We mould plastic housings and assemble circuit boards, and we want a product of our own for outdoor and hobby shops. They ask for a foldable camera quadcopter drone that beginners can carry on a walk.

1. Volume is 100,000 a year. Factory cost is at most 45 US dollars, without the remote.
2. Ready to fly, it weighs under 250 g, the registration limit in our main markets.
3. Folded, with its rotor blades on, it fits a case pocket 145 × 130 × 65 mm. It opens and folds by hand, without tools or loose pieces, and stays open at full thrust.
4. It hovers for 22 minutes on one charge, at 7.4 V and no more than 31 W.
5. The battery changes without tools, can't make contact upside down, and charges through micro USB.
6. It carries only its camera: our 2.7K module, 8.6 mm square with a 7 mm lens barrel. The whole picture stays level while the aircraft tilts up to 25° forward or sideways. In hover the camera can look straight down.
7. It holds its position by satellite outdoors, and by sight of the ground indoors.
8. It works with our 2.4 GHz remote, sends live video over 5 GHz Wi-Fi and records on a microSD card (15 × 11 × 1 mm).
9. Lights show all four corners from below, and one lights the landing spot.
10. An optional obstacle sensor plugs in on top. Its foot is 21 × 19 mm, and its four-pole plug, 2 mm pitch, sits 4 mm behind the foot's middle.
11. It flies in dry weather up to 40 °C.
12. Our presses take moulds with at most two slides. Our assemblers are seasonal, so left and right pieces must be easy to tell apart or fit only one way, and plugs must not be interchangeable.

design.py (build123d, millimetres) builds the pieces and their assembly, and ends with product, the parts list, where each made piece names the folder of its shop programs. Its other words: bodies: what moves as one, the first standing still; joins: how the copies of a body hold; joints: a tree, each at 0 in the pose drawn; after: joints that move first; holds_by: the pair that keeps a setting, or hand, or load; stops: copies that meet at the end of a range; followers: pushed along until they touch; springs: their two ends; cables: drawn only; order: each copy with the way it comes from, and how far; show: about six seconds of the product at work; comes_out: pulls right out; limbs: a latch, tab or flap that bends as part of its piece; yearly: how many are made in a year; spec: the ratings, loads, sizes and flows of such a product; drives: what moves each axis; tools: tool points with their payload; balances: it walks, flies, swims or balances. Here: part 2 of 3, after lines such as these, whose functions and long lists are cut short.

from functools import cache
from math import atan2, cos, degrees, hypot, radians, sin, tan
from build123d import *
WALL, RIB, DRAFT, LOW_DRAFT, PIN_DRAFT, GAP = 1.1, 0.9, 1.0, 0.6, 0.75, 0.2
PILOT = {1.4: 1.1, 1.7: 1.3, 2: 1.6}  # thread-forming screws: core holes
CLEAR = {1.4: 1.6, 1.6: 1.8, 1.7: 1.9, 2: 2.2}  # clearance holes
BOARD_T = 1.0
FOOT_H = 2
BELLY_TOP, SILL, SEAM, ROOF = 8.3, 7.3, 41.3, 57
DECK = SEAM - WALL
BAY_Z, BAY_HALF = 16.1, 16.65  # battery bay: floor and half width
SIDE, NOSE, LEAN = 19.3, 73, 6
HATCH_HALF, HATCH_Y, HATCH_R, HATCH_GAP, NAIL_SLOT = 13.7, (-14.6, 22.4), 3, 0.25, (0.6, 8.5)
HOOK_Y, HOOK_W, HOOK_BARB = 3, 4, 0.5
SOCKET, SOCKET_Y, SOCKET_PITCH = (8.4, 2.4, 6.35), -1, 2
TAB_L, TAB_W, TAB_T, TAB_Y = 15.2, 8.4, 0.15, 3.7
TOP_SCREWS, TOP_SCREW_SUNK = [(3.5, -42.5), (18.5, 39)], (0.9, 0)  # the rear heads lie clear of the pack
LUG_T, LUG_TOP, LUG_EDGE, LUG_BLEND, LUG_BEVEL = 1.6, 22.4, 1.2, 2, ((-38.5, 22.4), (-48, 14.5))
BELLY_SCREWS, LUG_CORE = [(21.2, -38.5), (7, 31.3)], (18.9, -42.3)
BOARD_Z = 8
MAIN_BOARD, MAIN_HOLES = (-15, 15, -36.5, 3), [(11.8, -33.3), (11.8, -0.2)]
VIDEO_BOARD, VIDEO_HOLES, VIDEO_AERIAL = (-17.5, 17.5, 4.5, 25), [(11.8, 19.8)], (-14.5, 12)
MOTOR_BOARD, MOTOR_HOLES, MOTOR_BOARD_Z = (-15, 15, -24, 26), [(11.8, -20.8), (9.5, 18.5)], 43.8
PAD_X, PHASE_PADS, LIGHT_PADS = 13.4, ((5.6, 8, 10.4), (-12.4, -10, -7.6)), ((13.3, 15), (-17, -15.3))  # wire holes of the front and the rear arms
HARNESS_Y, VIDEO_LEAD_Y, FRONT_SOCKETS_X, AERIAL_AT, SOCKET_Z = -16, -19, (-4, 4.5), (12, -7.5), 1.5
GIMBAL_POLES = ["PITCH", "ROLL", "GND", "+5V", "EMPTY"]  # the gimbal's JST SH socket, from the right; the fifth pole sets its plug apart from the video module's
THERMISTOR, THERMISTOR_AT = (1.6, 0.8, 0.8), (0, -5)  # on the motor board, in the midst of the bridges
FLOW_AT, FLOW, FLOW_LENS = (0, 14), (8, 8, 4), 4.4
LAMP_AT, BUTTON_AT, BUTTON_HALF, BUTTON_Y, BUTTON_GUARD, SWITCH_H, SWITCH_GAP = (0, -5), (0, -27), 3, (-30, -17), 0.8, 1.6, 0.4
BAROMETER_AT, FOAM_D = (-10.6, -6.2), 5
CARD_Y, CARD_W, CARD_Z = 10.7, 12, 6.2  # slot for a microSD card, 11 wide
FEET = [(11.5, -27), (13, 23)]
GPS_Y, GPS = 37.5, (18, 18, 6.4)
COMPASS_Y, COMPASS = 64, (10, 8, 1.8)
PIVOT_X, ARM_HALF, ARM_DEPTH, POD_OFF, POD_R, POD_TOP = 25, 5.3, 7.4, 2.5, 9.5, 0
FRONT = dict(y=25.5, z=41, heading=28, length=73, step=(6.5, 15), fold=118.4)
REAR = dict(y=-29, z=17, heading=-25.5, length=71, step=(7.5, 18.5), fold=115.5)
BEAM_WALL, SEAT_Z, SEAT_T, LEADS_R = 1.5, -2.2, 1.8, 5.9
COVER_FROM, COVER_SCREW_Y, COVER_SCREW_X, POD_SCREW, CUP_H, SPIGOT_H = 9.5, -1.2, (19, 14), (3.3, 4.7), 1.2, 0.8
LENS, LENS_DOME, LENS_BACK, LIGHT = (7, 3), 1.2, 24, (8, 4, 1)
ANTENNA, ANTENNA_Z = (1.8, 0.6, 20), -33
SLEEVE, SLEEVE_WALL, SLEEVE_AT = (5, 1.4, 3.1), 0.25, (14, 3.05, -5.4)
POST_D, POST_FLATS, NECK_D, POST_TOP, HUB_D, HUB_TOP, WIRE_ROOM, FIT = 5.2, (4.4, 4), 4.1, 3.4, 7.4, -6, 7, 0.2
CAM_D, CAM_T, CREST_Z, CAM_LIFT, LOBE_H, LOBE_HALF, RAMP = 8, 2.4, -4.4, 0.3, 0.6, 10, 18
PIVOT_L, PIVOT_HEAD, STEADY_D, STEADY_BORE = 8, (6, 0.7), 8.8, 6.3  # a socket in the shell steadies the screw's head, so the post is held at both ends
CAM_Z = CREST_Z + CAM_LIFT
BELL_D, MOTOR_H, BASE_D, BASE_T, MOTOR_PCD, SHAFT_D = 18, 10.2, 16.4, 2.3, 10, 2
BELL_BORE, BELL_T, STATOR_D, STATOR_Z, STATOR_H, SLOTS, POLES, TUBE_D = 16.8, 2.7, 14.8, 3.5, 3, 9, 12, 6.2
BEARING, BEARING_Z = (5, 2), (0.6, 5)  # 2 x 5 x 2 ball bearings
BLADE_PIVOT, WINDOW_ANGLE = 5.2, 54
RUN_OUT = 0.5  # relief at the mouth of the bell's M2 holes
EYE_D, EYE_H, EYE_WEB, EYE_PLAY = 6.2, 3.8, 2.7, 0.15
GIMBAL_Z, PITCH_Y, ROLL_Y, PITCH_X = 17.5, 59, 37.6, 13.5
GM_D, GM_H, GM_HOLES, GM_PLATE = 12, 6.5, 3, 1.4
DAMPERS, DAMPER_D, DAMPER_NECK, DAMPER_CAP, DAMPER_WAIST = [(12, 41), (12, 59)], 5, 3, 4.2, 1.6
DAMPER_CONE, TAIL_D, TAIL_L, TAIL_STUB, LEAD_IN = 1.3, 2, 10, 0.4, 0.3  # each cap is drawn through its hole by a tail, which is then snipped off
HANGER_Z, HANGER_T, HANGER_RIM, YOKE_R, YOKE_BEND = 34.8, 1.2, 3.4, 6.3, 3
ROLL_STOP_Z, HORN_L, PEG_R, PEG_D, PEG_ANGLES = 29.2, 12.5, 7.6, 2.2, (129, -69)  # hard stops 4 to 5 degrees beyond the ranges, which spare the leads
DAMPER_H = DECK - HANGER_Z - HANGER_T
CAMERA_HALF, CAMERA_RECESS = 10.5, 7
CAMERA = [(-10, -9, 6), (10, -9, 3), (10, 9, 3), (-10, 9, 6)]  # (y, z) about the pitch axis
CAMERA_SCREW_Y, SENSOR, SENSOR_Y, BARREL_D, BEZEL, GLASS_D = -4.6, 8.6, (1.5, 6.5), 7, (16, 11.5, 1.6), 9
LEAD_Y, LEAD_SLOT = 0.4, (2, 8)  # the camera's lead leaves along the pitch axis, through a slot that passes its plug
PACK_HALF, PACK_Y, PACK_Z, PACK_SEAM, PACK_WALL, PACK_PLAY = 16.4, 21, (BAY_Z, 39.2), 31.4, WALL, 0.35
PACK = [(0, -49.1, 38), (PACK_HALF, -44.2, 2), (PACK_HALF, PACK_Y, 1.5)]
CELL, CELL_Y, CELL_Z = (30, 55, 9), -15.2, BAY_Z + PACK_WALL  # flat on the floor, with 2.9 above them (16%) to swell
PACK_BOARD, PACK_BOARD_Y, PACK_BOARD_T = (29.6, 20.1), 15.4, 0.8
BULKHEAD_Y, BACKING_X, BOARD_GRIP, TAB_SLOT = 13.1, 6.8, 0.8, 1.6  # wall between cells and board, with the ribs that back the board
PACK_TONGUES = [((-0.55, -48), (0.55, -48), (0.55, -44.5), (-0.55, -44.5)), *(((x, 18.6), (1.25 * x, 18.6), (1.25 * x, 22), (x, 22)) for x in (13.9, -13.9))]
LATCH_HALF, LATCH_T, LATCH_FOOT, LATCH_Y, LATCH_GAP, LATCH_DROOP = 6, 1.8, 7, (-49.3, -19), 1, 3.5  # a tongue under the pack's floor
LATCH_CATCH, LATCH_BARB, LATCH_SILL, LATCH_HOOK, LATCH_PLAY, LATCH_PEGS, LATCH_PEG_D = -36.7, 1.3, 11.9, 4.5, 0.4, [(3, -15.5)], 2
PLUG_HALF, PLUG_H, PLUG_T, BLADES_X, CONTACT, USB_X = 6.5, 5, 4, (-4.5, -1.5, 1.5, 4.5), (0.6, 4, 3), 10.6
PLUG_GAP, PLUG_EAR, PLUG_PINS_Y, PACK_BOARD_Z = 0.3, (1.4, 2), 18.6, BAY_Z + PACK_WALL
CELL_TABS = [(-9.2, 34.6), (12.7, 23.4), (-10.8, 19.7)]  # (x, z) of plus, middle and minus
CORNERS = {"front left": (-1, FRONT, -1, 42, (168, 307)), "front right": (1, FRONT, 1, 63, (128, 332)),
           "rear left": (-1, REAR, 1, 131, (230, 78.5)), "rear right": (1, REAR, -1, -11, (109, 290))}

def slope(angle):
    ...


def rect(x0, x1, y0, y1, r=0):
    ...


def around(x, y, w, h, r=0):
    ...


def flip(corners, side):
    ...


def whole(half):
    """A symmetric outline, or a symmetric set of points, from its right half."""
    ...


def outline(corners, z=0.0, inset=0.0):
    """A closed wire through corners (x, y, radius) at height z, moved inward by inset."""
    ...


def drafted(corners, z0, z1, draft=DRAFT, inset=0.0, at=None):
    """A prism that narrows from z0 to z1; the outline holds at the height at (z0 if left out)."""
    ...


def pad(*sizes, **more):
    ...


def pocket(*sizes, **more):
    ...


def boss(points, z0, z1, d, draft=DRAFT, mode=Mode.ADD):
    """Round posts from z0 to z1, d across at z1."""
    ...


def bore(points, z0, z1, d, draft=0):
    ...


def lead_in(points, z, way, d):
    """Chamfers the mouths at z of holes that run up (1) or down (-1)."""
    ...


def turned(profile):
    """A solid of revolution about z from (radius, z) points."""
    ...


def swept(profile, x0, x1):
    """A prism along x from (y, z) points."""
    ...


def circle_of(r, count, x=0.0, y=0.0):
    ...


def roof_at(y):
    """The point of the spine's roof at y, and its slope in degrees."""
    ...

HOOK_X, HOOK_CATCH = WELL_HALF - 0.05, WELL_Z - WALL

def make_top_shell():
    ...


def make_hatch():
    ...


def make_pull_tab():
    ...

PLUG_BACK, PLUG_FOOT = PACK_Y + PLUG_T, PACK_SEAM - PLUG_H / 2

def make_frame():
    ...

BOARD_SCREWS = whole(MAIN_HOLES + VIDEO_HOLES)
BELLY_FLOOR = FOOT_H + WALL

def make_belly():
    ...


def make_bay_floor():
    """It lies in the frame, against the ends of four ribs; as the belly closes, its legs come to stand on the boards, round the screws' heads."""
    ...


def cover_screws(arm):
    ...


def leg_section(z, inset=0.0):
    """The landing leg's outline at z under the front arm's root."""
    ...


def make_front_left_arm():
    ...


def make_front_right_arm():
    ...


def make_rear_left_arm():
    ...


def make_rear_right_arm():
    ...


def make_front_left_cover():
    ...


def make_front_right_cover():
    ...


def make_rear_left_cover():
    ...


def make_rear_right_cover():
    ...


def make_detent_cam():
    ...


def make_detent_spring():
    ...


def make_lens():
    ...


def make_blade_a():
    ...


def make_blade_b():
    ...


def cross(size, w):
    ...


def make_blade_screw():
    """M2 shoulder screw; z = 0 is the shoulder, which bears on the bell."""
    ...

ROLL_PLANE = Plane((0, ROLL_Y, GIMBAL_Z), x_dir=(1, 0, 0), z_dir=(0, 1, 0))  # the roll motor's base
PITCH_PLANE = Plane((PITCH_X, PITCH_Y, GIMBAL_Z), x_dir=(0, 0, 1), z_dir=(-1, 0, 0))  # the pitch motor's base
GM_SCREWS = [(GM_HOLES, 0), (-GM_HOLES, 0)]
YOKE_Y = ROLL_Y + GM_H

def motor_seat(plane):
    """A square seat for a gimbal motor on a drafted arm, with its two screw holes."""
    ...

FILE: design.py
def make_gimbal_base():
    (x, rear), (_, front) = DAMPERS
    top, back, foot = HANGER_Z + HANGER_T, ROLL_Y - GM_PLATE, GIMBAL_Z - GM_D / 2 - 0.5
    with BuildPart() as base:
        pad(rect(-7.5, 7.5, back - 0.2, ROLL_Y - 0.1), top, foot, LOW_DRAFT)
        with BuildSketch(Plane.XZ):
            with Locations((0, GIMBAL_Z)):
                Circle(GIMBAL_Z - foot)
            Polygon((foot - GIMBAL_Z, GIMBAL_Z), (GIMBAL_Z - foot, GIMBAL_Z), (7, top), (-7, top), align=None)
        extrude(amount=-NOSE, mode=Mode.INTERSECT)
        pad(whole([(7, back - 0.2), (x + HANGER_RIM, rear - HANGER_RIM, 3), (x + HANGER_RIM, front + HANGER_RIM, HANGER_RIM)]), HANGER_Z, top, 0)
        for side in (1, -1):  # gussets, whose lower edges stop the roll
            add(swept([(ROLL_Y - 0.5, HANGER_Z), (ROLL_Y - 0.5, ROLL_STOP_Z), (YOKE_Y + GM_PLATE, ROLL_STOP_Z), (ROLL_Y + 14, HANGER_Z)], -x, x) & drafted(around(side * 5.7, front, 1.3, NOSE), HANGER_Z, GIMBAL_Z))
        pocket(rect(-4.7, 4.7, rear + 3, front - 1, 2), HANGER_Z, top, 0)
        bore(whole(DAMPERS), HANGER_Z, top, DAMPER_NECK)
        lead_in(whole(DAMPERS), top, -1, DAMPER_NECK)
        motor_seat(ROLL_PLANE)
    return base.part


def make_gimbal_yoke():
    r, outer, end = GM_D / 2, PITCH_X + GM_PLATE, PITCH_Y + GM_D / 2
    lean = (end - YOKE_Y) * slope(LOW_DRAFT)
    with BuildPart() as yoke:
        pad([(0, YOKE_Y), (outer + 0.15, YOKE_Y, YOKE_BEND), (outer + 0.15 - lean, end), (PITCH_X + 0.1 + lean, end), (PITCH_X + 0.1, YOKE_Y + GM_PLATE, YOKE_BEND - GM_PLATE), (0, YOKE_Y + GM_PLATE)], GIMBAL_Z - r - 1, GIMBAL_Z + r + 1, 0)
        with BuildSketch(Plane.YZ):
            with Locations((PITCH_Y, GIMBAL_Z)):
                Circle(r - 0.1)
            Polygon((YOKE_Y, GIMBAL_Z - r - 0.1), (PITCH_Y, GIMBAL_Z - r + 0.1), (PITCH_Y, GIMBAL_Z + r - 0.1), (YOKE_Y, GIMBAL_Z + r + 0.1), align=None)
        extrude(amount=outer + 1, mode=Mode.INTERSECT)
        with BuildSketch(ROLL_PLANE.offset(GM_H)):
            Circle(YOKE_R)
            Polygon((0, -r - 0.1), (0, r / 2), (-HORN_L, -r / 2), (-HORN_L, -r - 0.1), align=None)  # horn that stops the roll to the right
        extrude(amount=GM_PLATE)
        ends = ((YOKE_Y + GM_PLATE / 2, 0), (PITCH_Y - r - 0.3, 0.1))  # rib that the camera's pegs meet
        loft([Face(Wire.make_polygon([(x, y, GIMBAL_Z + z) for x, z, _ in rect(PITCH_X - 1.6 + taper, PITCH_X + 0.6, taper - 1.1, 1.1 - taper)])) for y, taper in ends])
        with Locations(ROLL_PLANE.offset(GM_H + GM_PLATE)), Locations(*GM_SCREWS):
            Hole(CLEAR[1.6] / 2)
        motor_seat(PITCH_PLANE)
    return yoke.part


def make_damper(tail=TAIL_STUB):
    """30 Shore A, as fitted, with the stubs of its tails; z = 0 is the top of the gimbal base. The waist tunes the gimbal to about 65 Hz, half the rotors' speed in hover."""
    high, neck, cap, flange, waist = DAMPER_H, DAMPER_NECK / 2, DAMPER_CAP / 2, DAMPER_D / 2, DAMPER_WAIST / 2
    end = [(neck, 0), (cap, 0), (cap, 0.4), (TAIL_D / 2, DAMPER_CONE), (TAIL_D / 2, DAMPER_CONE + tail), (0, DAMPER_CONE + tail)]
    with BuildPart() as damper:
        with BuildSketch(Plane.XZ):
            with BuildLine():
                Polyline((waist, 1), (flange, 0.6), (flange, 0), (neck, 0), *((r, -HANGER_T - z) for r, z in end), *((r, high + WALL + z) for r, z in end[::-1]),
                         (neck, high), (flange, high), (flange, high - 0.6), (waist, high - 1), close=True)
            make_face()
        revolve(axis=Axis.Z)
        fillet([e for e in damper.edges().filter_by(GeomType.CIRCLE) if abs(e.radius - waist) < 0.01], 0.5)
    return damper.part


ROTOR_SCREWS = [(0, GM_HOLES), (0, -GM_HOLES)]


def camera_notches(side):
    """Half of the lens barrel's seat, and in the left shell the lead's way out."""
    nose = CAMERA[1][0]
    barrel = Solid.make_cylinder((BARREL_D + GAP) / 2, 4, Plane.YZ.offset(nose - 2))
    return [barrel] if side > 0 else [barrel, drafted(around(LEAD_Y, 0, *LEAD_SLOT, 0.9), WALL - CAMERA_HALF, -CAMERA_HALF, 0)]


def camera_cup(side):
    """One half of the camera's shell. Its x and y are the product's y and z about the pitch axis, its z the product's x."""
    with BuildPart() as cup:
        pad(CAMERA, 0, side * CAMERA_HALF)
        fillet(cup.edges().group_by(Axis.Z)[-1 if side > 0 else 0], 1.5)
        pocket(CAMERA, 0, side * (CAMERA_HALF - WALL), inset=WALL)
        if side > 0:  # the pitch motor's rotor lies in a recess
            boss([(0, 0)], CAMERA_HALF - 0.5, CAMERA_RECESS - GM_PLATE, GM_D + 0.4 + 2 * RIB)
            bore([(0, 0)], CAMERA_HALF, CAMERA_RECESS, GM_D + 0.4, DRAFT)
            boss([(PEG_R * cos(radians(a)), PEG_R * sin(radians(a))) for a in PEG_ANGLES], CAMERA_HALF - 0.8, PITCH_X - 0.3, PEG_D)  # pitch stops
            bore(ROTOR_SCREWS, 0, CAMERA_HALF, CLEAR[1.6])
            boss([(CAMERA_SCREW_Y, 0)], CAMERA_RECESS - GM_PLATE, 0, 3.1)
            bore([(CAMERA_SCREW_Y, 0)], 0, 5, PILOT[1.4])
        else:
            boss([(CAMERA_SCREW_Y, 0)], 0.5 - CAMERA_HALF, 0, 4.9)
            bore([(CAMERA_SCREW_Y, 0)], -CAMERA_HALF, -WALL, 3, DRAFT)
            bore([(CAMERA_SCREW_Y, 0)], -WALL, 0, CLEAR[1.4])
            pad(rect(SENSOR_Y[0], SENSOR_Y[1], -0.6, 0.6), 0.5 - CAMERA_HALF, -SENSOR / 2, LOW_DRAFT)  # rib that the sensor stands on
        add(camera_notches(side), mode=Mode.SUBTRACT)
    return cup.part


def make_camera_right_shell():
    return camera_cup(1)


def make_camera_left_shell():
    return camera_cup(-1)


def make_camera_bezel():
    with BuildPart() as bezel:
        pad(around(0, 0, *BEZEL[:2], 3), 0, BEZEL[2], 10)
        with Locations((0, 0, BEZEL[2])):
            CounterBoreHole((BARREL_D + GAP) / 2, (GLASS_D + GAP) / 2, 0.6)
    return bezel.part


# ---------------------------------------------------------------- Battery

def pack_windows(way):
    """Half of the windows for the blade socket and for the micro USB socket, which stands on edge, faces forward and is used with the pack out."""
    return [drafted(around(0, PACK_Y, 2 * PLUG_HALF + GAP, 4), PACK_SEAM, PACK_SEAM + way * (PLUG_H + GAP) / 2, 0), drafted(around(USB_X, PACK_Y, 4, 4), PACK_SEAM, PACK_SEAM + way * 4.4)]


def pack_half(end):
    """A cup from the pack's seam to its top or bottom, with its share of the bulkhead, of the board's slot and of each socket's window."""
    way = 1 if end > PACK_SEAM else -1
    floor, side, back, front = end - way * PACK_WALL, PACK_HALF - 0.8, PACK_BOARD_Y - 0.03, PACK_BOARD_Y + PACK_BOARD_T + 0.03
    pad(whole(PACK), PACK_SEAM, end, LOW_DRAFT)
    chamfer(edges().group_by(Axis.Z)[-1 if way > 0 else 0], 0.4)
    pocket(whole(PACK), PACK_SEAM, floor, LOW_DRAFT, PACK_WALL)
    with BuildPart(mode=Mode.PRIVATE) as bulkhead:
        for plan in (around(0, BULKHEAD_Y, 2 * side, RIB), *(flip(rib, s) for s in (1, -1) for rib in (
                rect(BACKING_X - RIB / 2, BACKING_X + RIB / 2, BULKHEAD_Y, PACK_BOARD_Y + 0.3), rect(PACK_BOARD[0] / 2 - BOARD_GRIP, side, BULKHEAD_Y, front + WALL)))):
            pad(plan, floor, PACK_SEAM, LOW_DRAFT, at=PACK_SEAM)
        flare = abs(floor - PACK_SEAM) * slope(LOW_DRAFT)
        rows = [(0, floor), (flare, PACK_SEAM + way * 2 * LEAD_IN), (flare + LEAD_IN, PACK_SEAM)]
        add(swept([*((back - grow, z) for grow, z in rows), *((front + grow, z) for grow, z in rows[::-1])], -PACK_HALF, PACK_HALF), mode=Mode.SUBTRACT)
        for x, z in CELL_TABS:  # the cells' leads drop into slots that are open to the seam
            if (z - PACK_SEAM) * way > 0:
                pocket(around(x, BULKHEAD_Y, TAB_SLOT, 2), PACK_SEAM, z + way * TAB_SLOT / 2, LOW_DRAFT, at=z)
    add(bulkhead.part)
    add(pack_windows(way), mode=Mode.SUBTRACT)


def make_battery_tray():
    with BuildPart() as tray:
        pack_half(PACK_Z[0])
        boss(whole(LATCH_PEGS), PACK_Z[0], PACK_Z[0] - 1.5, LATCH_PEG_D - 0.15, 2 * DRAFT)
    return tray.part


def tongue(y, depth=0.0):
    """The point of the latch's tongue at y, depth under its top face."""
    return y, PACK_Z[0] - LATCH_GAP - (LATCH_Y[1] - y) * slope(LATCH_DROOP) - depth


def make_battery_latch():
    """4 N on the pad free the barb; then the pack's own floor stops the tongue, at 1% strain, and the same fingertip draws the pack out by the hook.
    Upside down, the foot meets the deck 30 mm before the contacts could touch."""
    (tip, root), top = LATCH_Y, PACK_Z[0]
    toe, sole, barb = root + LATCH_FOOT, tongue(root, LATCH_T)[1], tongue(LATCH_CATCH, LATCH_T + LATCH_BARB)[1]
    with BuildPart() as latch:
        with BuildSketch(Plane.YZ):
            Polygon((toe, top), (root, top), (root, top - LATCH_GAP + 0.4), tongue(root - 0.5), tongue(tip), tongue(tip, LATCH_T), tongue(LATCH_CATCH, LATCH_T), (LATCH_CATCH, barb),
                    (LATCH_CATCH + 0.8, barb), tongue(LATCH_CATCH + 3.6, LATCH_T), (root, sole), (toe - 0.8, sole), (toe, sole + 0.8), align=None)
        extrude(amount=LATCH_HALF, both=True)
        fillet(latch.edges().filter_by(Axis.Z).group_by(Axis.Y)[0], 3)
        pad(rect(1.5 - LATCH_HALF, LATCH_HALF - 1.5, tip + 0.4, tip + LATCH_T + 0.4, 0.8), tongue(tip, 1)[1], tongue(tip, LATCH_T + LATCH_HOOK)[1], 2 * DRAFT)
        fillet(latch.edges().group_by(Axis.Z)[0], 0.4)
        for y in (tip + 5, tip + 7.5):  # ridges on the pad
            pad(around(0, y, 2 * LATCH_HALF - 2, 1.6), tongue(y, 1)[1], tongue(y, LATCH_T + 0.4)[1], 15)
        bore(whole(LATCH_PEGS), top, sole, LATCH_PEG_D, DRAFT)
    return latch.part


def make_battery_lid():
    with BuildPart() as lid:
        pack_half(PACK_Z[1])
        inside, under = drafted(whole(PACK), PACK_SEAM - 1.2, PACK_Z[1] - 0.5, 0, PACK_WALL + 0.08), drafted(whole(PACK), PACK_SEAM, PACK_Z[1] - 0.5, 0, 0.6)
        for plan in PACK_TONGUES:  # tongues that locate it in the tray
            add(drafted(plan, PACK_Z[1] - 0.8, PACK_SEAM - 1.2, LOW_DRAFT) & (inside + under))
    return lid.part


# ---------------------------------------------------------------- Circuit boards

def bare_board(size, holes, t=BOARD_T):
    with BuildPart() as board:
        extrude(Face(outline(rect(*size, 1.5))), t)
        if holes:
            with Locations(*whole(holes)):
                Hole(CLEAR[1.7] / 2)
    return board.part


def make_main_board():
    return bare_board(MAIN_BOARD, MAIN_HOLES)


def make_motor_board():
    return bare_board(MOTOR_BOARD, MOTOR_HOLES)


PACK_BOARD_SIZE = (-PACK_BOARD[0] / 2, PACK_BOARD[0] / 2, 0, PACK_BOARD[1])


def make_battery_board():
    return bare_board(PACK_BOARD_SIZE, [], PACK_BOARD_T)


# ---------------------------------------------------------------- Bought units

def make_motor_base():
    with BuildPart() as base:
        boss([(0, 0)], 0, BASE_T, BASE_D, 0)
        boss([(0, 0)], 0, BEARING_Z[1] + BEARING[1], TUBE_D, 0)
        Hole(BEARING[0] / 2 - 0.4)
        bore([(0, 0)], 0, BEARING_Z[0] + BEARING[1], BEARING[0])
        bore([(0, 0)], BEARING_Z[1], MOTOR_H, BEARING[0])
        with PolarLocations(MOTOR_PCD / 2, 3):
            Hole(0.8)
        with PolarLocations(LEADS_R, 3, 60):
            Hole(1.5)
    return base.part


def stator_teeth():
    with BuildSketch(Plane.XY.offset(STATOR_Z)) as laminations:
        Circle(STATOR_D / 2)
        Circle(STATOR_D / 2 - 0.6, mode=Mode.SUBTRACT)
        with PolarLocations(STATOR_D / 2, SLOTS, 180 / SLOTS):
            Rectangle(2, 1, mode=Mode.SUBTRACT)
        with PolarLocations(5.3, SLOTS):
            Rectangle(3.4, 1.2)
        Circle(4)
        Circle(TUBE_D / 2, mode=Mode.SUBTRACT)
    return laminations.sketch


def make_motor_stator():
    with BuildPart() as stator:
        extrude(stator_teeth(), STATOR_H)
    return stator.part


def make_motor_winding():
    with BuildPart() as coil:
        with BuildSketch(Plane.YZ.offset(4.1)):
            with Locations((0, STATOR_Z + STATOR_H / 2)):
                RectangleRounded(2.7, STATOR_H + 1.4, 0.9)
                Rectangle(1.2, STATOR_H, mode=Mode.SUBTRACT)
        extrude(amount=2.5)
    with BuildPart() as winding:
        with PolarLocations(0, SLOTS):
            add(coil.part)
        add(turned([(r, STATOR_Z + STATOR_H + z) for r, z, _ in rect(4.2, 4.9, 0.15, 0.6)]))  # the phases' links
    return winding.part


def make_motor_bearing():
    with BuildPart() as bearing:
        boss([(0, 0)], 0, BEARING[1], BEARING[0], 0)
        Hole(SHAFT_D / 2 + 0.02)
    return bearing.part


def make_motor_bell():
    top, under, r, skirt = MOTOR_H, MOTOR_H - BELL_T, BELL_D / 2, BASE_T + 0.2
    with BuildPart() as bell:
        with BuildSketch(Plane.XZ):
            Polygon((SHAFT_D / 2, under - 0.45), (1.4, under - 0.45), (1.4, under), (BELL_BORE / 2, under), (BELL_BORE / 2, skirt), (r, skirt), (r, top - 0.8), (r - 0.8, top),
                    (SHAFT_D / 2 + 0.25, top), (SHAFT_D / 2, top - 0.25), align=None)
        revolve(axis=Axis.Z)
        window = Face(outline([(1.2, 0, 1.3), (7.1, -2.9, 1.1), (7.8, 0, 5), (7.1, 2.9, 1.1)], under))
        for angle in (WINDOW_ANGLE, -WINDOW_ANGLE, 180 + WINDOW_ANGLE, 180 - WINDOW_ANGLE):
            extrude(Rot(0, 0, angle) * window, BELL_T, mode=Mode.SUBTRACT)
        bore(whole([(BLADE_PIVOT, 0)]), under, top, 2)
        bore(whole([(BLADE_PIVOT, 0)]), top, top - RUN_OUT, 2.1)
    return bell.part


def make_motor_magnets():
    with BuildPart() as magnets:
        with BuildSketch(Plane.XY.offset(STATOR_Z - 0.2)):
            Circle(BELL_BORE / 2)
            Circle(STATOR_D / 2 + 0.2, mode=Mode.SUBTRACT)
            with PolarLocations(STATOR_D / 2 + 0.2, POLES):
                Rectangle(1.1, 0.5, mode=Mode.SUBTRACT)
        extrude(amount=STATOR_H + 0.4)
    return magnets.part


def make_motor_shaft():
    """With the clip under the lower bearing."""
    r, clip = SHAFT_D / 2, BEARING_Z[0] - 0.05
    with BuildPart() as shaft:
        add(turned([(0, 0), (r, 0), (r, clip - 0.3), (1.7, clip - 0.3), (1.7, clip), (r, clip), (r, MOTOR_H - 0.2), (r - 0.2, MOTOR_H), (0, MOTOR_H)]))
    return shaft.part


GM_SPLIT, GM_THREAD = 3.2, 2.1


def make_gimbal_stator():
    with BuildPart() as stator:
        boss([(0, 0)], 0, GM_SPLIT, GM_D, 0)
        chamfer(stator.edges().group_by(Axis.Z)[0], 0.3)
        Hole(1.02)
        bore(GM_SCREWS, 0, GM_THREAD, 1.6)
    return stator.part


def make_gimbal_rotor():
    with BuildPart() as rotor:
        boss([(0, 0)], GM_SPLIT + 0.05, GM_H, GM_D, 0)
        chamfer(rotor.edges().group_by(Axis.Z)[-1], 0.3)
        boss([(0, 0)], 0.5, GM_H, 2, 0)
        bore(GM_SCREWS, GM_H, GM_H - GM_THREAD, 1.6)
    return rotor.part


def make_camera_module():
    """Sensor block and M7 lens, looking along z; z = 0 is the camera's front face."""
    back, front = (y - CAMERA[1][0] for y in SENSOR_Y)
    with BuildPart() as module:
        pad(around(0, 0, SENSOR, SENSOR), back, front, 0)
        boss([(0, 0)], front, 0.5, BARREL_D, 0)
        with Locations((0, 0, -1.7)):
            Sphere(2.6)
    return module.part


def make_camera_glass():
    with BuildPart() as glass:
        boss([(0, 0)], 0, 0.5, GLASS_D, 0)
    return glass.part


def make_flow_camera():
    with BuildPart() as camera:
        pad(around(0, 0, *FLOW[:2]), 0, FLOW[2], 0)
        boss([(0, 0)], 0, -0.8, FLOW_LENS, 0)
    return camera.part


def make_video_module():
    x0, x1, y0, y1 = VIDEO_BOARD
    with BuildPart() as module:
        add(bare_board(VIDEO_BOARD, VIDEO_HOLES))
        pad(rect(-8, 8, y0 + 5, y1 - 5, 0.5), BOARD_T, BOARD_T + 2, 0)  # shield can
        pad(rect(x1 - 4.5, x1 - 0.5, y0, y0 + 3.5), BOARD_T, BOARD_T + 2.5, 0)  # supply socket
        boss([VIDEO_AERIAL], BOARD_T, BOARD_T + 2, 2, 0)  # antenna socket
        pad(rect(-5, 5, y1 - 3.5, y1), BOARD_T, BOARD_T + 1.2, 0)  # camera socket
        pad(around(x1 - 6, CARD_Y, 12, CARD_W), 0, CARD_Z - BOARD_Z + 0.1, 0)  # card holder
        pocket(around(x1 - 5, CARD_Y, 11, 11.2), -0.3, -1.4, 0)
    return module.part


def make_gps_module():
    with BuildPart() as module:
        pad(around(0, 0, *GPS[:2], 1), 0, 2.4, 0)  # shielded receiver
        pad(around(0, 0, GPS[0] - 1, GPS[1] - 1, 2), 2.4, GPS[2] - 0.3, 0)  # ceramic patch
        boss([(0, 1)], GPS[2] - 0.3, GPS[2], 2, 0)
    return module.part


def make_compass():
    with BuildPart() as module:
        pad(around(0, 0, *COMPASS[:2], 1), 0, BOARD_T, 0)
        pad(around(0, 0, 3, 3), BOARD_T, COMPASS[2], 0)
    return module.part


def make_sensor_socket():
    with BuildPart() as socket:
        pad(around(0, 0, *SOCKET[:2]), 0, SOCKET[2], 0)
        with Locations((0, 0, SOCKET[2])), GridLocations(SOCKET_PITCH, 0, 4, 1):
            Hole(0.45, SOCKET[2] - 0.8)
    return socket.part


def make_temperature_sensor():
    with BuildPart() as sensor:
        pad(around(0, 0, *THERMISTOR[:2]), 0, THERMISTOR[2], 0)
    return sensor.part


def make_battery_plug():
    with BuildPart() as plug:
        pad(rect(-PLUG_HALF, PLUG_HALF, PACK_Y + PLUG_GAP, PLUG_BACK), PLUG_FOOT, MOTOR_BOARD_Z, 0)
        pad(rect(-PLUG_HALF - PLUG_EAR[0], PLUG_HALF + PLUG_EAR[0], PLUG_BACK - PLUG_EAR[1], PLUG_BACK), PLUG_FOOT, PLUG_FOOT + PLUG_H, 0)  # guide ears
        pad(rect(-PLUG_HALF, PLUG_HALF, PLUG_PINS_Y - 1.4, PACK_Y + 1), SEAM, MOTOR_BOARD_Z, 0)  # foot with the solder pins
        for x in BLADES_X:
            pad(around(x, PACK_Y + PLUG_GAP - CONTACT[1] / 2, *CONTACT[:2]), PACK_SEAM - CONTACT[2] / 2, PACK_SEAM + CONTACT[2] / 2, 0)
    return plug.part


def make_battery_socket():
    with BuildPart() as socket:
        pad(rect(-PLUG_HALF, PLUG_HALF, PACK_BOARD_Y + PACK_BOARD_T, PACK_Y), PACK_SEAM - PLUG_H / 2, PACK_SEAM + PLUG_H / 2, 0)
        for x in BLADES_X:
            pocket(around(x, PACK_Y, CONTACT[0] + 0.04, 2 * CONTACT[1] + 1), PACK_SEAM - CONTACT[2] / 2 - 0.3, PACK_SEAM + CONTACT[2] / 2 + 0.3, 0)
    return socket.part


def make_cell():
    with BuildPart() as cell:
        pad(around(0, 0, *CELL[:2]), 0, CELL[2], 0)
        fillet(cell.edges().filter_by(Axis.Y), 1.5)
    return cell.part


def make_arm_light():
    with BuildPart() as light:
        pad(around(0, 0, *LIGHT[:2]), 0, LIGHT[2], 0)
    return light.part

def make_wire_sleeve():
    """Shrunk onto the three motor wires and stuck to the arm's wall, so that folding doesn't pull at the windings."""
    length, width, height = SLEEVE
    with BuildPart() as sleeve:
        with BuildSketch(Plane.YZ):
            SlotOverall(height, width, rotation=90)
            offset(amount=-SLEEVE_WALL, mode=Mode.SUBTRACT)
        extrude(amount=length / 2, both=True)
    return sleeve.part


def make_antenna():
    with BuildPart() as strip:
        pad(rect(-ANTENNA[0] / 2, ANTENNA[0] / 2, 0, ANTENNA[1]), 0, ANTENNA[2], 0)
    return strip.part


def make_barometer_foam():
    """Stuck under the bay floor and squeezed by a third; its bare, open face lies on the barometer."""
    with BuildPart() as foam:
        boss([(0, 0)], 0, BAY_Z - WALL - BOARD_Z - BOARD_T, FOAM_D, 0)
    return foam.part


def make_foot():
    with BuildPart() as foot:
        add(turned([(0, -FOOT_H), (2.5, -FOOT_H), (3, 0), (0, 0)]))
    return foot.part


def make_pivot_screw():
    r, high = PIVOT_HEAD[0] / 2, PIVOT_HEAD[1]
    with BuildPart() as screw:
        add(turned([(0, -PIVOT_L), (0.2, -PIVOT_L), (1, 1.6 - PIVOT_L), (1, 0), (r, 0), (r, high - 0.3), (r - 0.3, high), (0, high)]))
        pocket(cross(2, 0.5), high, 0.1, 0)
    return screw.part


def make_screw(d, length, tapping=True):
    """A pan-head cross-recess screw; z = 0 is under its head."""
    r, high = (0.95 * d, 0.83 * d) if tapping else (d, 0.8 * d)
    tip = [(0.1 * d, -length), (d / 2, 0.8 * d - length)] if tapping else [(0.38 * d, -length), (d / 2, 0.2 - length)]
    with BuildPart() as screw:
        add(turned([(0, -length), *tip, (d / 2, 0), (r, 0), (r, 0.56 * high), (0.67 * r, high), (0, high)]))
        pocket(cross(d, 0.25 * d), high, 0.35 * high, 0)
    return screw.part


# ---------------------------------------------------------------- Places

def hand_of(corner):
    side, arm = CORNERS[corner][:2]
    return side if arm is FRONT else -side


def arm_place(corner):
    side, arm = CORNERS[corner][:2]
    return Pos(side * PIVOT_X, arm["y"], arm["z"]) * Rot(0, 0, 90 - side * (90 - arm["heading"]))


def in_arm(corner, x, y, z):
    return arm_place(corner) * Pos(x, hand_of(corner) * y, z)


def motor_place(corner):
    return in_arm(corner, CORNERS[corner][1]["length"], POD_OFF, SEAT_Z)


def rotor_place(corner):
    return Pos(motor_place(corner).position) * Rot(0, 0, CORNERS[corner][3])


def pivot_place(corner, k):
    return Pos((rotor_place(corner) * Rot(0, 0, 180 * k) * Pos(BLADE_PIVOT, 0, MOTOR_H)).position)


def blade_place(corner, k):
    return pivot_place(corner, k) * Pos(0, 0, EYE_PLAY / 2) * Rot(0, 0, CORNERS[corner][4][k])


def antenna_place(corner):
    """Flat on the inner wall of the leg's hollow."""
    (x0, y0), (x1, y1) = (((c[0][0] + c[1][0]) / 2, c[0][1]) for c in (leg_section(z, WALL) for z in (ANTENNA_Z, ANTENNA_Z + ANTENNA[2])))
    hand = hand_of(corner)
    up = Vector(x1 - x0, hand * (y1 - y0), ANTENNA[2]).normalized()
    inward = Vector(0, hand * ANTENNA[2], y0 - y1).normalized()
    return arm_place(corner) * Location(Plane((x0, hand * y0, ANTENNA_Z), x_dir=inward.cross(up), z_dir=up))


UP = Rot(180, 0, 0)  # a screw that is driven upward
FRONT_CORNERS = list(CORNERS)[:2]
CAMERA_PLACE = Location(Plane((0, PITCH_Y, GIMBAL_Z), x_dir=(0, 1, 0), z_dir=(1, 0, 0)))
BEZEL_PLACE = Location(Plane((0, PITCH_Y + CAMERA[1][0], GIMBAL_Z), x_dir=(1, 0, 0), z_dir=(0, 1, 0)))
PACK_BOARD_PLACE = Location(Plane((0, PACK_BOARD_Y, PACK_BOARD_Z), x_dir=(-1, 0, 0), z_dir=(0, 1, 0)))
TAB_AT, TAB_TILT = roof_at(TAB_Y)
GIMBAL_SCREWS = [*(Location(ROLL_PLANE) * Pos(x, y, -GM_PLATE - 0.05) * UP for x, y in GM_SCREWS), *(Location(ROLL_PLANE) * Pos(x, y, GM_H + GM_PLATE) for x, y in GM_SCREWS),
                 *(Location(PITCH_PLANE) * Pos(x, y, -GM_PLATE - 0.05) * UP for x, y in GM_SCREWS), *(Location(PITCH_PLANE) * Pos(x, y, GM_H + GM_PLATE) for x, y in GM_SCREWS)]

if __name__ == "__main__":
    motor_base, motor_stator, motor_winding, motor_bearing = make_motor_base(), make_motor_stator(), make_motor_winding(), make_motor_bearing()
    motor_bell, motor_magnets, motor_shaft = make_motor_bell(), make_motor_magnets(), make_motor_shaft()
    blade_a, blade_b, blade_screw = make_blade_a(), make_blade_b(), make_blade_screw()
    cam, spring, lens, light, antenna, sleeve = make_detent_cam(), make_detent_spring(), make_lens(), make_arm_light(), make_antenna(), make_wire_sleeve()
    damper, gimbal_stator, gimbal_rotor, cell, foot = make_damper(), make_gimbal_stator(), make_gimbal_rotor(), make_cell(), make_foot()
    machine_screw, pivot_screw, cover_screw, camera_screw = make_screw(1.6, 4, False), make_pivot_screw(), make_screw(1.4, 4), make_screw(1.4, 5)
    shell_screw, board_screw, belly_screw, gimbal_screw = make_screw(1.7, 5), make_screw(1.7, 4.5), make_screw(2, 6), make_screw(1.6, 3, False)
    assembly = Compound(children=[
        Pos() * make_frame(),  # Middle frame-1
        Pos() * make_top_shell(),  # Top shell-1
        Pos() * make_hatch(),  # Hatch-1
        Pos(-HATCH_HALF, TAB_AT.Y, TAB_AT.Z) * Rot(TAB_TILT, 0, 0) * make_pull_tab(),  # Pull tab-1
        Pos() * make_belly(),  # Belly-1
        Pos() * make_bay_floor(),  # Bay floor-1
        arm_place("front left") * make_front_left_arm(),  # Front left arm-1
        arm_place("front right") * make_front_right_arm(),  # Front right arm-1
        arm_place("rear left") * make_rear_left_arm(),  # Rear left arm-1
        arm_place("rear right") * make_rear_right_arm(),  # Rear right arm-1
        arm_place("front left") * make_front_left_cover(),  # Front left cover-1
        arm_place("front right") * make_front_right_cover(),  # Front right cover-1
        arm_place("rear left") * make_rear_left_cover(),  # Rear left cover-1
        arm_place("rear right") * make_rear_right_cover(),  # Rear right cover-1
        *[in_arm(c, x, y, CUP_H - 1 - ARM_DEPTH) * UP * cover_screw for c in CORNERS for x, y in cover_screws(CORNERS[c][1])],  # Cover screw
        *[in_arm(c, 0, 0, CAM_Z) * cam for c in CORNERS],  # Detent cam
        *[in_arm(c, 0, 0, CAM_Z + CAM_T) * spring for c in CORNERS],  # Detent spring
        *[in_arm(c, 0, 0, POST_TOP) * pivot_screw for c in CORNERS],  # Pivot screw
        *[in_arm(c, CORNERS[c][1]["length"] - LENS_BACK, COVER_SCREW_Y, -ARM_DEPTH) * lens for c in CORNERS],  # Lens
        Pos(*LAMP_AT, BELLY_FLOOR) * lens,  # Lens-5
        *[in_arm(c, CORNERS[c][1]["length"] - LENS_BACK, COVER_SCREW_Y, 1 - ARM_DEPTH) * light for c in CORNERS],  # Arm light
        antenna_place("front left") * antenna,  # Video antenna-1
        antenna_place("front right") * antenna,  # Radio antenna-1
        *[in_arm(c, *SLEEVE_AT) * sleeve for c in CORNERS],  # Wire sleeve
        *[motor_place(c) * motor_base for c in CORNERS],  # Motor base
        *[motor_place(c) * motor_stator for c in CORNERS],  # Motor stator
        *[motor_place(c) * motor_winding for c in CORNERS],  # Motor winding
        *[motor_place(c) * Pos(0, 0, z) * motor_bearing for c in CORNERS for z in BEARING_Z],  # Motor bearing
        *[rotor_place(c) * motor_bell for c in CORNERS],  # Motor bell
        *[rotor_place(c) * motor_magnets for c in CORNERS],  # Motor magnets
        *[rotor_place(c) * motor_shaft for c in CORNERS],  # Motor shaft
        *[motor_place(c) * Pos(x, y, -SEAT_T) * UP * machine_screw for c in CORNERS for x, y in circle_of(MOTOR_PCD / 2, 3)],  # Motor screw
        *[blade_place(c, k) * blade_a for c in CORNERS for k in (0, 1) if CORNERS[c][2] > 0],  # Blade A
        *[blade_place(c, k) * blade_b for c in CORNERS for k in (0, 1) if CORNERS[c][2] < 0],  # Blade B
        *[pivot_place(c, k) * blade_screw for c in CORNERS for k in (0, 1)],  # Blade screw
        Pos() * make_gimbal_base(),  # Gimbal base-1
        *[Pos(x, y, HANGER_Z + HANGER_T) * damper for x, y in whole(DAMPERS)],  # Damper
        *[Location(plane) * gimbal_stator for plane in (ROLL_PLANE, PITCH_PLANE)],  # Gimbal stator
        *[Location(plane) * gimbal_rotor for plane in (ROLL_PLANE, PITCH_PLANE)],  # Gimbal rotor
        *[place * gimbal_screw for place in GIMBAL_SCREWS],  # Gimbal screw
        Pos() * make_gimbal_yoke(),  # Gimbal yoke-1
        CAMERA_PLACE * make_camera_right_shell(),  # Camera right shell-1
        CAMERA_PLACE * make_camera_left_shell(),  # Camera left shell-1
        CAMERA_PLACE * Pos(CAMERA_SCREW_Y, 0, -WALL) * UP * camera_screw,  # Camera screw-1
        BEZEL_PLACE * make_camera_module(),  # Camera module-1
        BEZEL_PLACE * make_camera_bezel(),  # Camera bezel-1
        BEZEL_PLACE * Pos(0, 0, BEZEL[2] - 0.6) * make_camera_glass(),  # Camera glass-1
        Pos(0, 0, BOARD_Z) * make_main_board(),  # Main board-1
        Pos(0, 0, BOARD_Z) * make_video_module(),  # Video module-1
        Pos(*FLOW_AT, BELLY_FLOOR) * make_flow_camera(),  # Flow camera-1
        Pos(0, 0, MOTOR_BOARD_Z) * make_motor_board(),  # Motor board-1
        Pos() * make_battery_plug(),  # Battery plug-1
        Pos(0, GPS_Y, SEAM) * make_gps_module(),  # Satellite module-1
        Pos(0, COMPASS_Y, SEAM) * make_compass(),  # Compass-1
        Pos(0, SOCKET_Y, MOTOR_BOARD_Z + BOARD_T) * make_sensor_socket(),  # Sensor socket-1
        Pos(*THERMISTOR_AT, MOTOR_BOARD_Z + BOARD_T) * make_temperature_sensor(),  # Temperature sensor-1
        Pos(*BAROMETER_AT, BOARD_Z + BOARD_T) * make_barometer_foam(),  # Barometer foam-1
        *[Pos(x, y, BOARD_Z + BOARD_T) * board_screw for x, y in BOARD_SCREWS],  # Floor screw
        *[Pos(x, y, MOTOR_BOARD_Z + BOARD_T) * board_screw for x, y in whole(MOTOR_HOLES)],  # Board screw
        *[Pos(x, y, DECK + sunk) * UP * shell_screw for point, sunk in zip(TOP_SCREWS, TOP_SCREW_SUNK) for x, y in whole([point])],  # Shell screw
        *[Pos(x, y, BELLY_TOP - LUG_T - 0.5 * (y > 0)) * UP * belly_screw for x, y in whole(BELLY_SCREWS)],  # Belly screw
        *[Pos(x, y, FOOT_H) * foot for x, y in whole(FEET)],  # Foot
        Pos() * make_battery_tray(),  # Battery tray-1
        Pos() * make_battery_lid(),  # Battery lid-1
        Pos() * make_battery_latch(),  # Battery latch-1
        *[Pos(0, CELL_Y, CELL_Z + k * CELL[2]) * cell for k in (0, 1)],  # Cell
        PACK_BOARD_PLACE * make_battery_board(),  # Battery board-1
        Pos() * make_battery_socket(),  # Battery socket-1
    ])


# ---------------------------------------------------------------- Wiring

def cable(d, finish, spots):
    """A cable through (body, point) corners, each rounded to 3.3 diameters or as far as its neighbours allow."""
    points = [p for _, p in spots]
    ways = [(b - a).normalized() for a, b in zip(points, points[1:])]
    runs = [0, *(max(3.3 * d * tan(radians(a.get_angle(b)) / 2), 0.4) for a, b in zip(ways, ways[1:])), 0]
    room = [min(1, (b - a).length / max(r + s, 1e-6)) for a, b, r, s in zip(points, points[1:], runs, runs[1:])]
    through = [(spots[0][0], points[0], ways[0])]
    for k in range(1, len(points) - 1):
        run = runs[k] * min(room[k - 1], room[k])
        through += [(spots[k][0], points[k] - ways[k - 1] * run, ways[k - 1]), (spots[k][0], points[k] + ways[k] * run, ways[k])]
    through.append((spots[-1][0], points[-1], ways[-1]))
    kept = [t for t, following in zip(through, through[1:]) if (following[1] - t[1]).length > 0.3] + through[-1:]
    return {"d": d, "finish": finish, "through": [[body, [round(v, 2) for v in p], [round(v, 3) for v in way]] for body, p, way in kept]}


def loom(d, colours, spots):
    """Wires side by side. A spot is (body, middle of the loom, step from one wire to the next)."""
    return [cable(d, f"{colour} plastic", [(body, p + step * (k - (len(colours) - 1) / 2)) for body, p, step in spots]) for k, colour in enumerate(colours)]


def on_body(*rows, side=1, body="frame"):
    """Spots from rows (x, y, z), or (x, y, z, dx, dy, dz) with the step; side -1 mirrors them."""
    return [(body, Vector(side * row[0], *row[1:3]), Vector(side * row[3], *row[4:]) if row[3:] else Vector()) for row in rows]


def along_arm(corner, *rows, body=None):
    """The same in an arm's own coordinates."""
    spots = [(in_arm(corner, *p).position, in_arm(corner, *(p + step)).position) for _, p, step in on_body(*rows)]
    return [(body or f"{corner} arm", a, b - a) for a, b in spots]


MOTOR_TOP, MAIN_TOP = MOTOR_BOARD_Z + BOARD_T, BOARD_Z + BOARD_T
PLUGS_Z, UNDER_BAY, UNDER_BOARD, WALL_RUN, OVER_HANGER = MAIN_TOP + SOCKET_Z, 13.2, SEAM + 0.4, 17.1, 38
CAMERA_LEAD, THICK, THIN, FINE = 1.2, 0.8, 0.5, 0.4  # bundle of micro-coaxial wires; 28 AWG motor wire and coaxial lead; 32 AWG; 34 AWG


def onto_pads(ys, height, x=PAD_X, pitch=0):
    """The last bend, down into a row of holes at the motor board's edge."""
    y, step = (ys[0] + ys[-1]) / 2, ys[0] - ys[1]
    return [(x, y, MOTOR_TOP + height, pitch, step, 0), (PAD_X, y, MOTOR_TOP, 0, step, 0)]


def past_hooks(ys, height, pitch):
    """Aft over the motor board, between the sensor's socket and the hatch's hooks, and out to a row of holes."""
    x, z = (SOCKET[0] / 2 + HOOK_X) / 2, MOTOR_TOP + height
    return [(x, HOOK_Y + 3 * HOOK_W, z, pitch, 0, 0), (x, (ys[0] + ys[-1]) / 2, z, pitch, ys[1] - ys[0], 0), *onto_pads(ys[::-1], height)]


def arm_cables(corner):
    """No wire enters the battery bay: those of the rear arms pass under its floor, and rise in the compartment ahead of the pack."""
    side, arm = CORNERS[corner][:2]
    length, level, end = arm["length"], arm["z"], arm is REAR
    leads, lamp_x = length - LEADS_R, length - LENS_BACK - LIGHT[0] / 2

    def past_hub(y, z, *step):
        return along_arm(corner, (1.4, y, z, 0, *step)) + along_arm(corner, (-4, y, z, 0, *step), body="frame")

    motor = along_arm(corner, (leads, POD_OFF, SEAT_Z + STATOR_Z - 0.7, 0, 0.9, 0), (leads, POD_OFF, -5.2, 0, 0.9, 0), (length - 13, 2.2, -5.2, 0, 0.9, 0), (30, 2.6, -4.2, 0, 0.6, 0.65),
                      *((SLEEVE_AT[0] + x, *SLEEVE_AT[1:], 0, 0, 0.85) for x in (3.5, -3.5)), (5.6, SLEEVE_AT[1], -7.3, 0, 0, 0.85)) + past_hub(5.7, -7.35, 0.6, 0.6)
    lamp = along_arm(corner, (lamp_x, -0.3, -5.9, 0, 0.8, 0), (lamp_x - 4, -0.3, -5.9, 0, 0.8, 0), (24, 1.3, -5.4, 0, 0, 0.6), (11, 1.3, -5.4, 0, 0, 0.6), (6, 2, -6.7, 0, 0, 0.55)) + past_hub(4.6, -6.8, 0.55, 0.1)
    if arm is FRONT:  # each lead hangs in a loop ahead of the pack, for the 12 mm that folding winds round the hub
        motor += on_body((15.2, 28.1, level - 7.35, -0.9, 0, 0.6), (15.2, 27.9, 26, -0.9, 0, 0.85), (8, 27.9, 26, 0.9, 0, 0.85), (13.6, 27.9, MOTOR_TOP + 2.7, 0.9, 0, 0),
                         *onto_pads(PHASE_PADS[end], 2.7, 13.9, 0.9), side=side)
        lamp += on_body((15.2, 27, level - 6.8, -0.6, 0, 0.3), (15.2, 27, 26, -0.6, 0, 0.55), (9, 27, 26, 0.6, 0, 0.55), (13.6, 27, MOTOR_TOP + 1.7, 0.6, 0, 0),
                        *onto_pads(LIGHT_PADS[end], 1.7, 13.6, 0.6), side=side)
        aerial = [(f"{corner} arm", (antenna_place(corner) * Pos(0, 0.5, ANTENNA[2])).position, Vector())]
        aerial += along_arm(corner, (length - 4, POD_OFF - 0.5, -6.1), (length - 10, 1.85, -6.1), (length - 20, 1.85, -6.8), (10, 1.85, -6.8), (5.6, 2, -7.9)) + past_hub(4.25, -7.9, 0, 0)
        aerial += on_body((15.6, 26.1, level - 7.9), (15.6, 26.1, 24), (5.5, 26.2, 22), (5.5, 27.6, 15), (15.6, 27.6, 12.6), (15.6, 17, 12.6),
                          *([(-VIDEO_AERIAL[0], VIDEO_AERIAL[1] + 1, MAIN_TOP + 1.6)] if side < 0 else [(15.6, -3, 12.6), (*AERIAL_AT, MAIN_TOP + 1.6)]), side=side)
        extra = loom(THICK, ["grey" if side < 0 else "blue"], aerial)
    else:  # the same loop, lying under the bay's floor
        motor += on_body((17, -31.2, level - 7, -0.2, -0.7, 0.6), (14.4, -29, UNDER_BAY, -0.2, -0.8, 0.4), (8.8, -29, UNDER_BAY + 0.6, -0.9, -0.9, 0), (8.8, -21.5, 14.4, -0.9, 0.9, 0), (16.1, -21.5, 14.4, -0.85, 0.9, 0),
                         (16.1, 24.5, 14.4, -0.85, 0, 0), (11.1, 24.7, 30, -0.85, 0, 0), (10.9, 26.8, SEAM + 1, -0.85, 0, 0), (10.6, 26.8, MOTOR_TOP + 2.6, -0.85, 0, 0),
                         *past_hooks(PHASE_PADS[end][::-1], 2.6, -0.85), side=side)
        lamp += on_body((17, -29, level - 7, 0, -0.4, 0.4), (9.5, -28.6, 11.6, 0.6, 0.6, 0), (9.5, -24.6, 12.6, 0.6, -0.6, 0), (16.6, -24.6, 13.5, 0.6, -0.6, 0),
                        (16.6, 25.3, 13.5, 0.6, 0, 0), (11.1, 25.4, 30, 0.6, 0, 0), (10.5, 27.5, SEAM + 1, 0.6, 0, 0), (10.5, 27.5, MOTOR_TOP + 3.4, 0.6, 0, 0),
                        *past_hooks(LIGHT_PADS[end], 3.4, 0.6), side=side)
        extra = []
    return [*loom(THICK, ["black", "white", "red"], motor), *loom(THIN, ["black", "red"] if arm is FRONT else ["red", "black"], lamp), *extra]


def harness_row(k, colours):
    """Six wires of the harness between the boards: forward along the left wall, up ahead of the pack, and aft under the motor board."""
    y, x, inner = HARNESS_Y - 3 + 6 * k, 3 - 6 * k, 0.55 * k
    wall, high = 17.85 - inner, UNDER_BOARD + 0.55 - inner
    return loom(THIN, colours, on_body(
        (-MAIN_BOARD[0], y, PLUGS_Z, 0, 1, 0), (wall, y, PLUGS_Z, 0, 1, -0.3), (wall, -6, PLUGS_Z + 0.1, 0, 0, -0.5), (wall, 23.6 - inner, PLUGS_Z + 0.1, 0, 0, -0.5),
        (13.2, 23.6 - inner, PLUGS_Z + 0.1, -0.5, 0, -0.5), (13.2, 23.6 - inner, 30, -0.5, 0, 0), (13.2, 24.4 - inner, high, -0.5, 0, 0), (13.2, 14, high, -0.5, 0, 0), (x, -16, high, -0.6, 0, 0),
        *((x, aft, z, -1, 0, 0) for aft, z in ((-27.5, UNDER_BOARD), (-27.5, MOTOR_TOP + SOCKET_Z), (MOTOR_BOARD[2], MOTOR_TOP + SOCKET_Z))), side=-1))


def service_loop(x, pitch, top, bottom):
    """Spare length ahead of the pack: the belly hangs open from its front edge while the plugs go in."""
    return on_body(*((x, y, z, pitch, 0, 0) for y, z in ((31.2, OVER_HANGER), (31.2, top), (23, top), (23, bottom), (31.2, bottom))))


def to_front_socket(x, y, pitch, socket_x, spread):
    """Down through the compartment ahead of the battery, and aft under the bay's floor to the main board."""
    return on_body((x, y, UNDER_BAY, pitch, 0, 0), (socket_x, 10, UNDER_BAY, spread, 0, 0), (socket_x, 6, PLUGS_Z, spread, 0, 0), (socket_x, MAIN_BOARD[3], PLUGS_Z, spread, 0, 0))


def gimbal_lead(start, x, signal, layer):
    """Both leads end in one plug, one over the other: the reds are crimped together in its 5 V pole, the blacks in its ground, and each white has a pole of its own."""
    run = start + on_body((x, 47, 31, 0.45, 0, 0), (x, 47, OVER_HANGER, 0.45, 0, 0)) + service_loop(x, 0.45, 25, 20)
    wires = []
    for k, colour, pole in ((-1, "red", "+5V"), (0, "black", "GND"), (1, "white", signal)):
        socket_x = FRONT_SOCKETS_X[1] + (len(GIMBAL_POLES) - 1) / 2 - GIMBAL_POLES.index(pole)
        end = [(body, p + Vector(0, 0, layer * FINE / 2)) for body, p, _ in to_front_socket(x + 0.45 * k, 31.2, 0, socket_x, 0)]
        wires.append(cable(FINE, f"{colour} plastic", [(body, p + step * k) for body, p, step in run] + end))
    return wires


# Rails: VBAT 7.4 V (8.4 full) from the cells through the pack's 15 A fuse, its protection switches and the blade plug, 4 A in hover and 12 A at most, to the four bridges
#   on the motor board; from there through a 2 A fuse and two wires and contacts each way (1 A at most) to the main board; 5 V 1.2 A from the main board's step-down
#   converter to video module, gimbal, satellite module and sensor socket; 3.3 V 0.1 A for processor, sensors and radio.
# Rotor motors: each has a sensorless controller and three half bridges (4 A) on the motor board, and three wires through the arm, soldered to marked pads. Arm lights: two wires each from the motor board's switch.
#   In hover a rotor gives 0.55 N at 6,800 rpm with 4.9 mN m and 1.5 A; all four with their bridges take 22 W, the aircraft 26 W: 22 minutes on 80% of the pack. At most it gives 1.25 N at 10,300 rpm with 11 mN m.
#   The controller caps its duty by the speed that the back-EMF shows, which holds the current to 3.4 A, and opens the bridge when a jammed rotor misses its commutations.
# Gimbal motors: drivers and angle sensors built in, three wires each to one plug on the main board. The processor steers them by the camera's own inertial sensor, which the video module passes on.
# Camera: micro-coaxial lead to the video module. Flow camera: ribbon to the video module. Antennas: coaxial leads from the legs, the left one grey with a U.FL plug to the video module, the right one blue with a smaller MHF4 plug to the main board.
# Satellite module: six wires to the main board; it passes supply and bus on to the compass, where the pack's current makes 0.7 uT in hover (2 degrees of heading) and 2 uT at most.
# Stop: the controllers have power only while the main board holds RUN high; switched off, stopped or unplugged, every bridge is open. Pulling the pack isolates everything.
#   The main board drops RUN when the tilt passes 60 degrees.
# Heat: a rotor controller reads the motor board's temperature sensor and reports it to the main board over its own signal wire. No climb from 80 C, landing at 90 C.
CELL_END, TAB_MIDDLE = CELL_Y + CELL[1] / 2, CELL_TABS[1]
CABLES = [
    *(c for corner in CORNERS for c in arm_cables(corner)),
    *harness_row(0, ["red", "red", "black", "black", "white", "white"]), *harness_row(1, ["white"] * 6),
    *loom(THIN, ["red", "black", *["white"] * 4], on_body((-2.4, 29.4, SEAM, 0.55, 0, 0)) + to_front_socket(-2.4, 29.4, 0.55, FRONT_SOCKETS_X[0], 1)),  # satellite module
    *loom(THIN, ["red", "black", "white", "white"], on_body(*((0, y, SEAM + 0.6, 1, 0, 0) for y in (GPS_Y + GPS[1] / 2, COMPASS_Y - COMPASS[1] / 2)))),  # compass
    *loom(THIN, ["red", "black", "white", "white"], on_body(  # video module
        (MAIN_BOARD[1], VIDEO_LEAD_Y, PLUGS_Z, 0, 1, 0), (WALL_RUN, VIDEO_LEAD_Y, PLUGS_Z, 0, 1, -0.55), (WALL_RUN, -6, PLUGS_Z, 0, 0, -0.55),
        (15.8, 2.5, PLUGS_Z - 0.3, -0.6, 0, 0), (15.8, VIDEO_BOARD[2], PLUGS_Z - 0.3, -0.6, 0, 0))),
    *gimbal_lead(on_body((1.6, ROLL_Y + 1.6, GIMBAL_Z + GM_D / 2 - 0.1, 0.45, 0, 0), (1.6, ROLL_Y + 1.6, 27.5, 0.45, 0, 0)), 1.6, "ROLL", -1),
    *gimbal_lead(on_body((PITCH_X - 2.3, PITCH_Y - GM_D / 2, GIMBAL_Z, 0, 0, 0.45), (PITCH_X - 2.3, 47, GIMBAL_Z, 0, 0.45, 0.45), (PITCH_X - 2.3, 47, 26, 0.3, 0.45, 0.3), body="yoke")
                 + on_body((3.1, 47, 27, 0.45, 0, 0.45)), 3.1, "PITCH", 1),
    *loom(0.2, ["orange"], on_body((0, FLOW_AT[1] + FLOW[1] / 2, 6), (0, 22, 6), (0, 22, BOARD_Z))),  # optical-flow camera's ribbon
    *loom(CAMERA_LEAD, ["black"], on_body((-1, PITCH_Y + SENSOR_Y[0] - CAMERA_LEAD / 2, GIMBAL_Z), (-CAMERA_HALF, PITCH_Y + LEAD_Y, GIMBAL_Z), body="camera")  # pitch only twists it; its loop takes the roll
          + on_body((-17.5, PITCH_Y + LEAD_Y, GIMBAL_Z), (-17.5, 50, GIMBAL_Z), body="yoke") + on_body((-17.5, 50, OVER_HANGER), (0, 50, OVER_HANGER))
          + service_loop(0, 0, 27, 18.5) + on_body((0, 31.2, MAIN_TOP + 0.6), (0, VIDEO_BOARD[3], MAIN_TOP + 0.6))),
    *(wire for colour, (x, z) in zip(("red", "blue", "black"), CELL_TABS) for wire in loom(1.2, [colour], on_body((x, CELL_END, z), (x, PACK_BOARD_Y, z), body="battery"))),  # the cells' insulated leads
    *loom(0.2, ["grey"], on_body(*((TAB_MIDDLE[0] - 3, CELL_END + 0.1, z) for z in (TAB_MIDDLE[1] + 6, TAB_MIDDLE[1])), body="battery")),  # flat tab that puts the cells in series, taped over on their side of the bulkhead
]


# ---------------------------------------------------------------- Product

def copies(name, *numbers):
    return [f"{name}-{k}" for k in numbers]


def series(name, each, k):
    """The copies of a piece that belong to the k-th corner."""
    return copies(name, *range(each * (k - 1) + 1, each * k + 1))


def made(name, material, finish, **more):
    return {name: {"folder": name.lower().replace(" ", "_"), "material": material, "finish": finish, **more}}


def tapped(d, pitch, points, z0, z1):
    return [{"male": False, "d": d, "pitch": pitch, "from": [x, y, z0], "to": [x, y, z1]} for x, y in points]


def put(parts, way, travel):
    return {"put": [parts] if isinstance(parts, str) else parts, "from": list(way), "travel": travel}


def each(parts, way, travel):
    return [put(part, way, travel) for part in parts]


def blade_copy(corner, k):
    same = [c for c in CORNERS if CORNERS[c][2] == CORNERS[corner][2]]
    return f"Blade {'A' if CORNERS[corner][2] > 0 else 'B'}-{2 * same.index(corner) + k + 1}"


def fold(corner):
    side, arm = CORNERS[corner][:2]
    return side * arm["fold"] * (-1 if arm is FRONT else 1)


def wrapped(angle):
    return round((angle + 180) % 360 - 180, 1)


def spread(corner):
    """Both blades straight out, as they fly."""
    bar, headings = CORNERS[corner][3:]
    return {f"{corner} blade {k + 1}": wrapped(bar + 180 * k - headings[k]) for k in (0, 1)}


def parked(corner):
    """Rotor and blades as they are laid for folding: both blades back along the arm, a little outward."""
    side, arm, _, bar, _ = CORNERS[corner]
    back = 270 - side * (90 - arm["heading"]) - hand_of(corner) * PARK_OUT
    return {f"{corner} rotor": wrapped(back + 90 - bar), **{name: angle + swing for (name, angle), swing in zip(spread(corner).items(), (-90, 90))}}


def blade_joint(corner, k):
    """Free either way until the blade meets the other one's eye; spin pulls it straight."""
    (name, straight), other = (list(spread(corner).items())[i] for i in (k, 1 - k))
    spin = CORNERS[corner][2]
    return {"name": name, "type": "hinge", "on": f"{corner} rotor", "moves": name, "at": pivot_place(corner, k).position, "axis": ABOVE,
            "range": sorted(straight + spin * swing for swing in BLADE_SWING), "after": dict([other]), "holds_by": "load"}


def before_fold(corner):
    rear = corner.replace("front", "rear")
    return parked(corner) if corner == rear else {**parked(rear), **parked(corner), f"{rear} fold": fold(rear)}


def motor_copies(k):
    return [*copies("Motor base", k), *copies("Motor stator", k), *copies("Motor winding", k), *series("Motor bearing", 2, k)], [f"Motor {part}-{k}" for part in ("bell", "magnets", "shaft")]


def arm_steps(k, corner):
    cover = f"{corner.capitalize()} cover-1"
    return {"group": corner, "steps": [
        {"put": [f"{corner.capitalize()} arm-1"]}, put(sum(motor_copies(k), []), ABOVE, 10), put(series("Motor screw", 3, k), BELOW, 15), put(f"Wire sleeve-{k}", BELOW, 8),
        {"group": cover, "steps": [{"put": [cover]}, put(f"Lens-{k}", ABOVE, 5), put(f"Arm light-{k}", ABOVE, 5),
                                   *([put(ANTENNAS[corner], antenna_place(corner).z_axis.direction, 30)] if corner in FRONT_CORNERS else [])]},
        put(f"@{cover}", BELOW, 10), put(series("Cover screw", 3, k), BELOW, 10)]}


def hinge_steps(k, corner):
    return [put(f"@{corner}", ABOVE, 15), *each([f"Detent cam-{k}", f"Detent spring-{k}", f"Pivot screw-{k}"], ABOVE, 12)]


PARK_OUT, BLADE_SWING = 22, (-131, 129.5)
ABOVE, BELOW, AHEAD, BEHIND, RIGHT, LEFT = (0, 0, 1), (0, 0, -1), (0, 1, 0), (0, -1, 0), (1, 0, 0), (-1, 0, 0)
GREY, DARK = "#6b706d plastic", "#2b2b2b plastic"
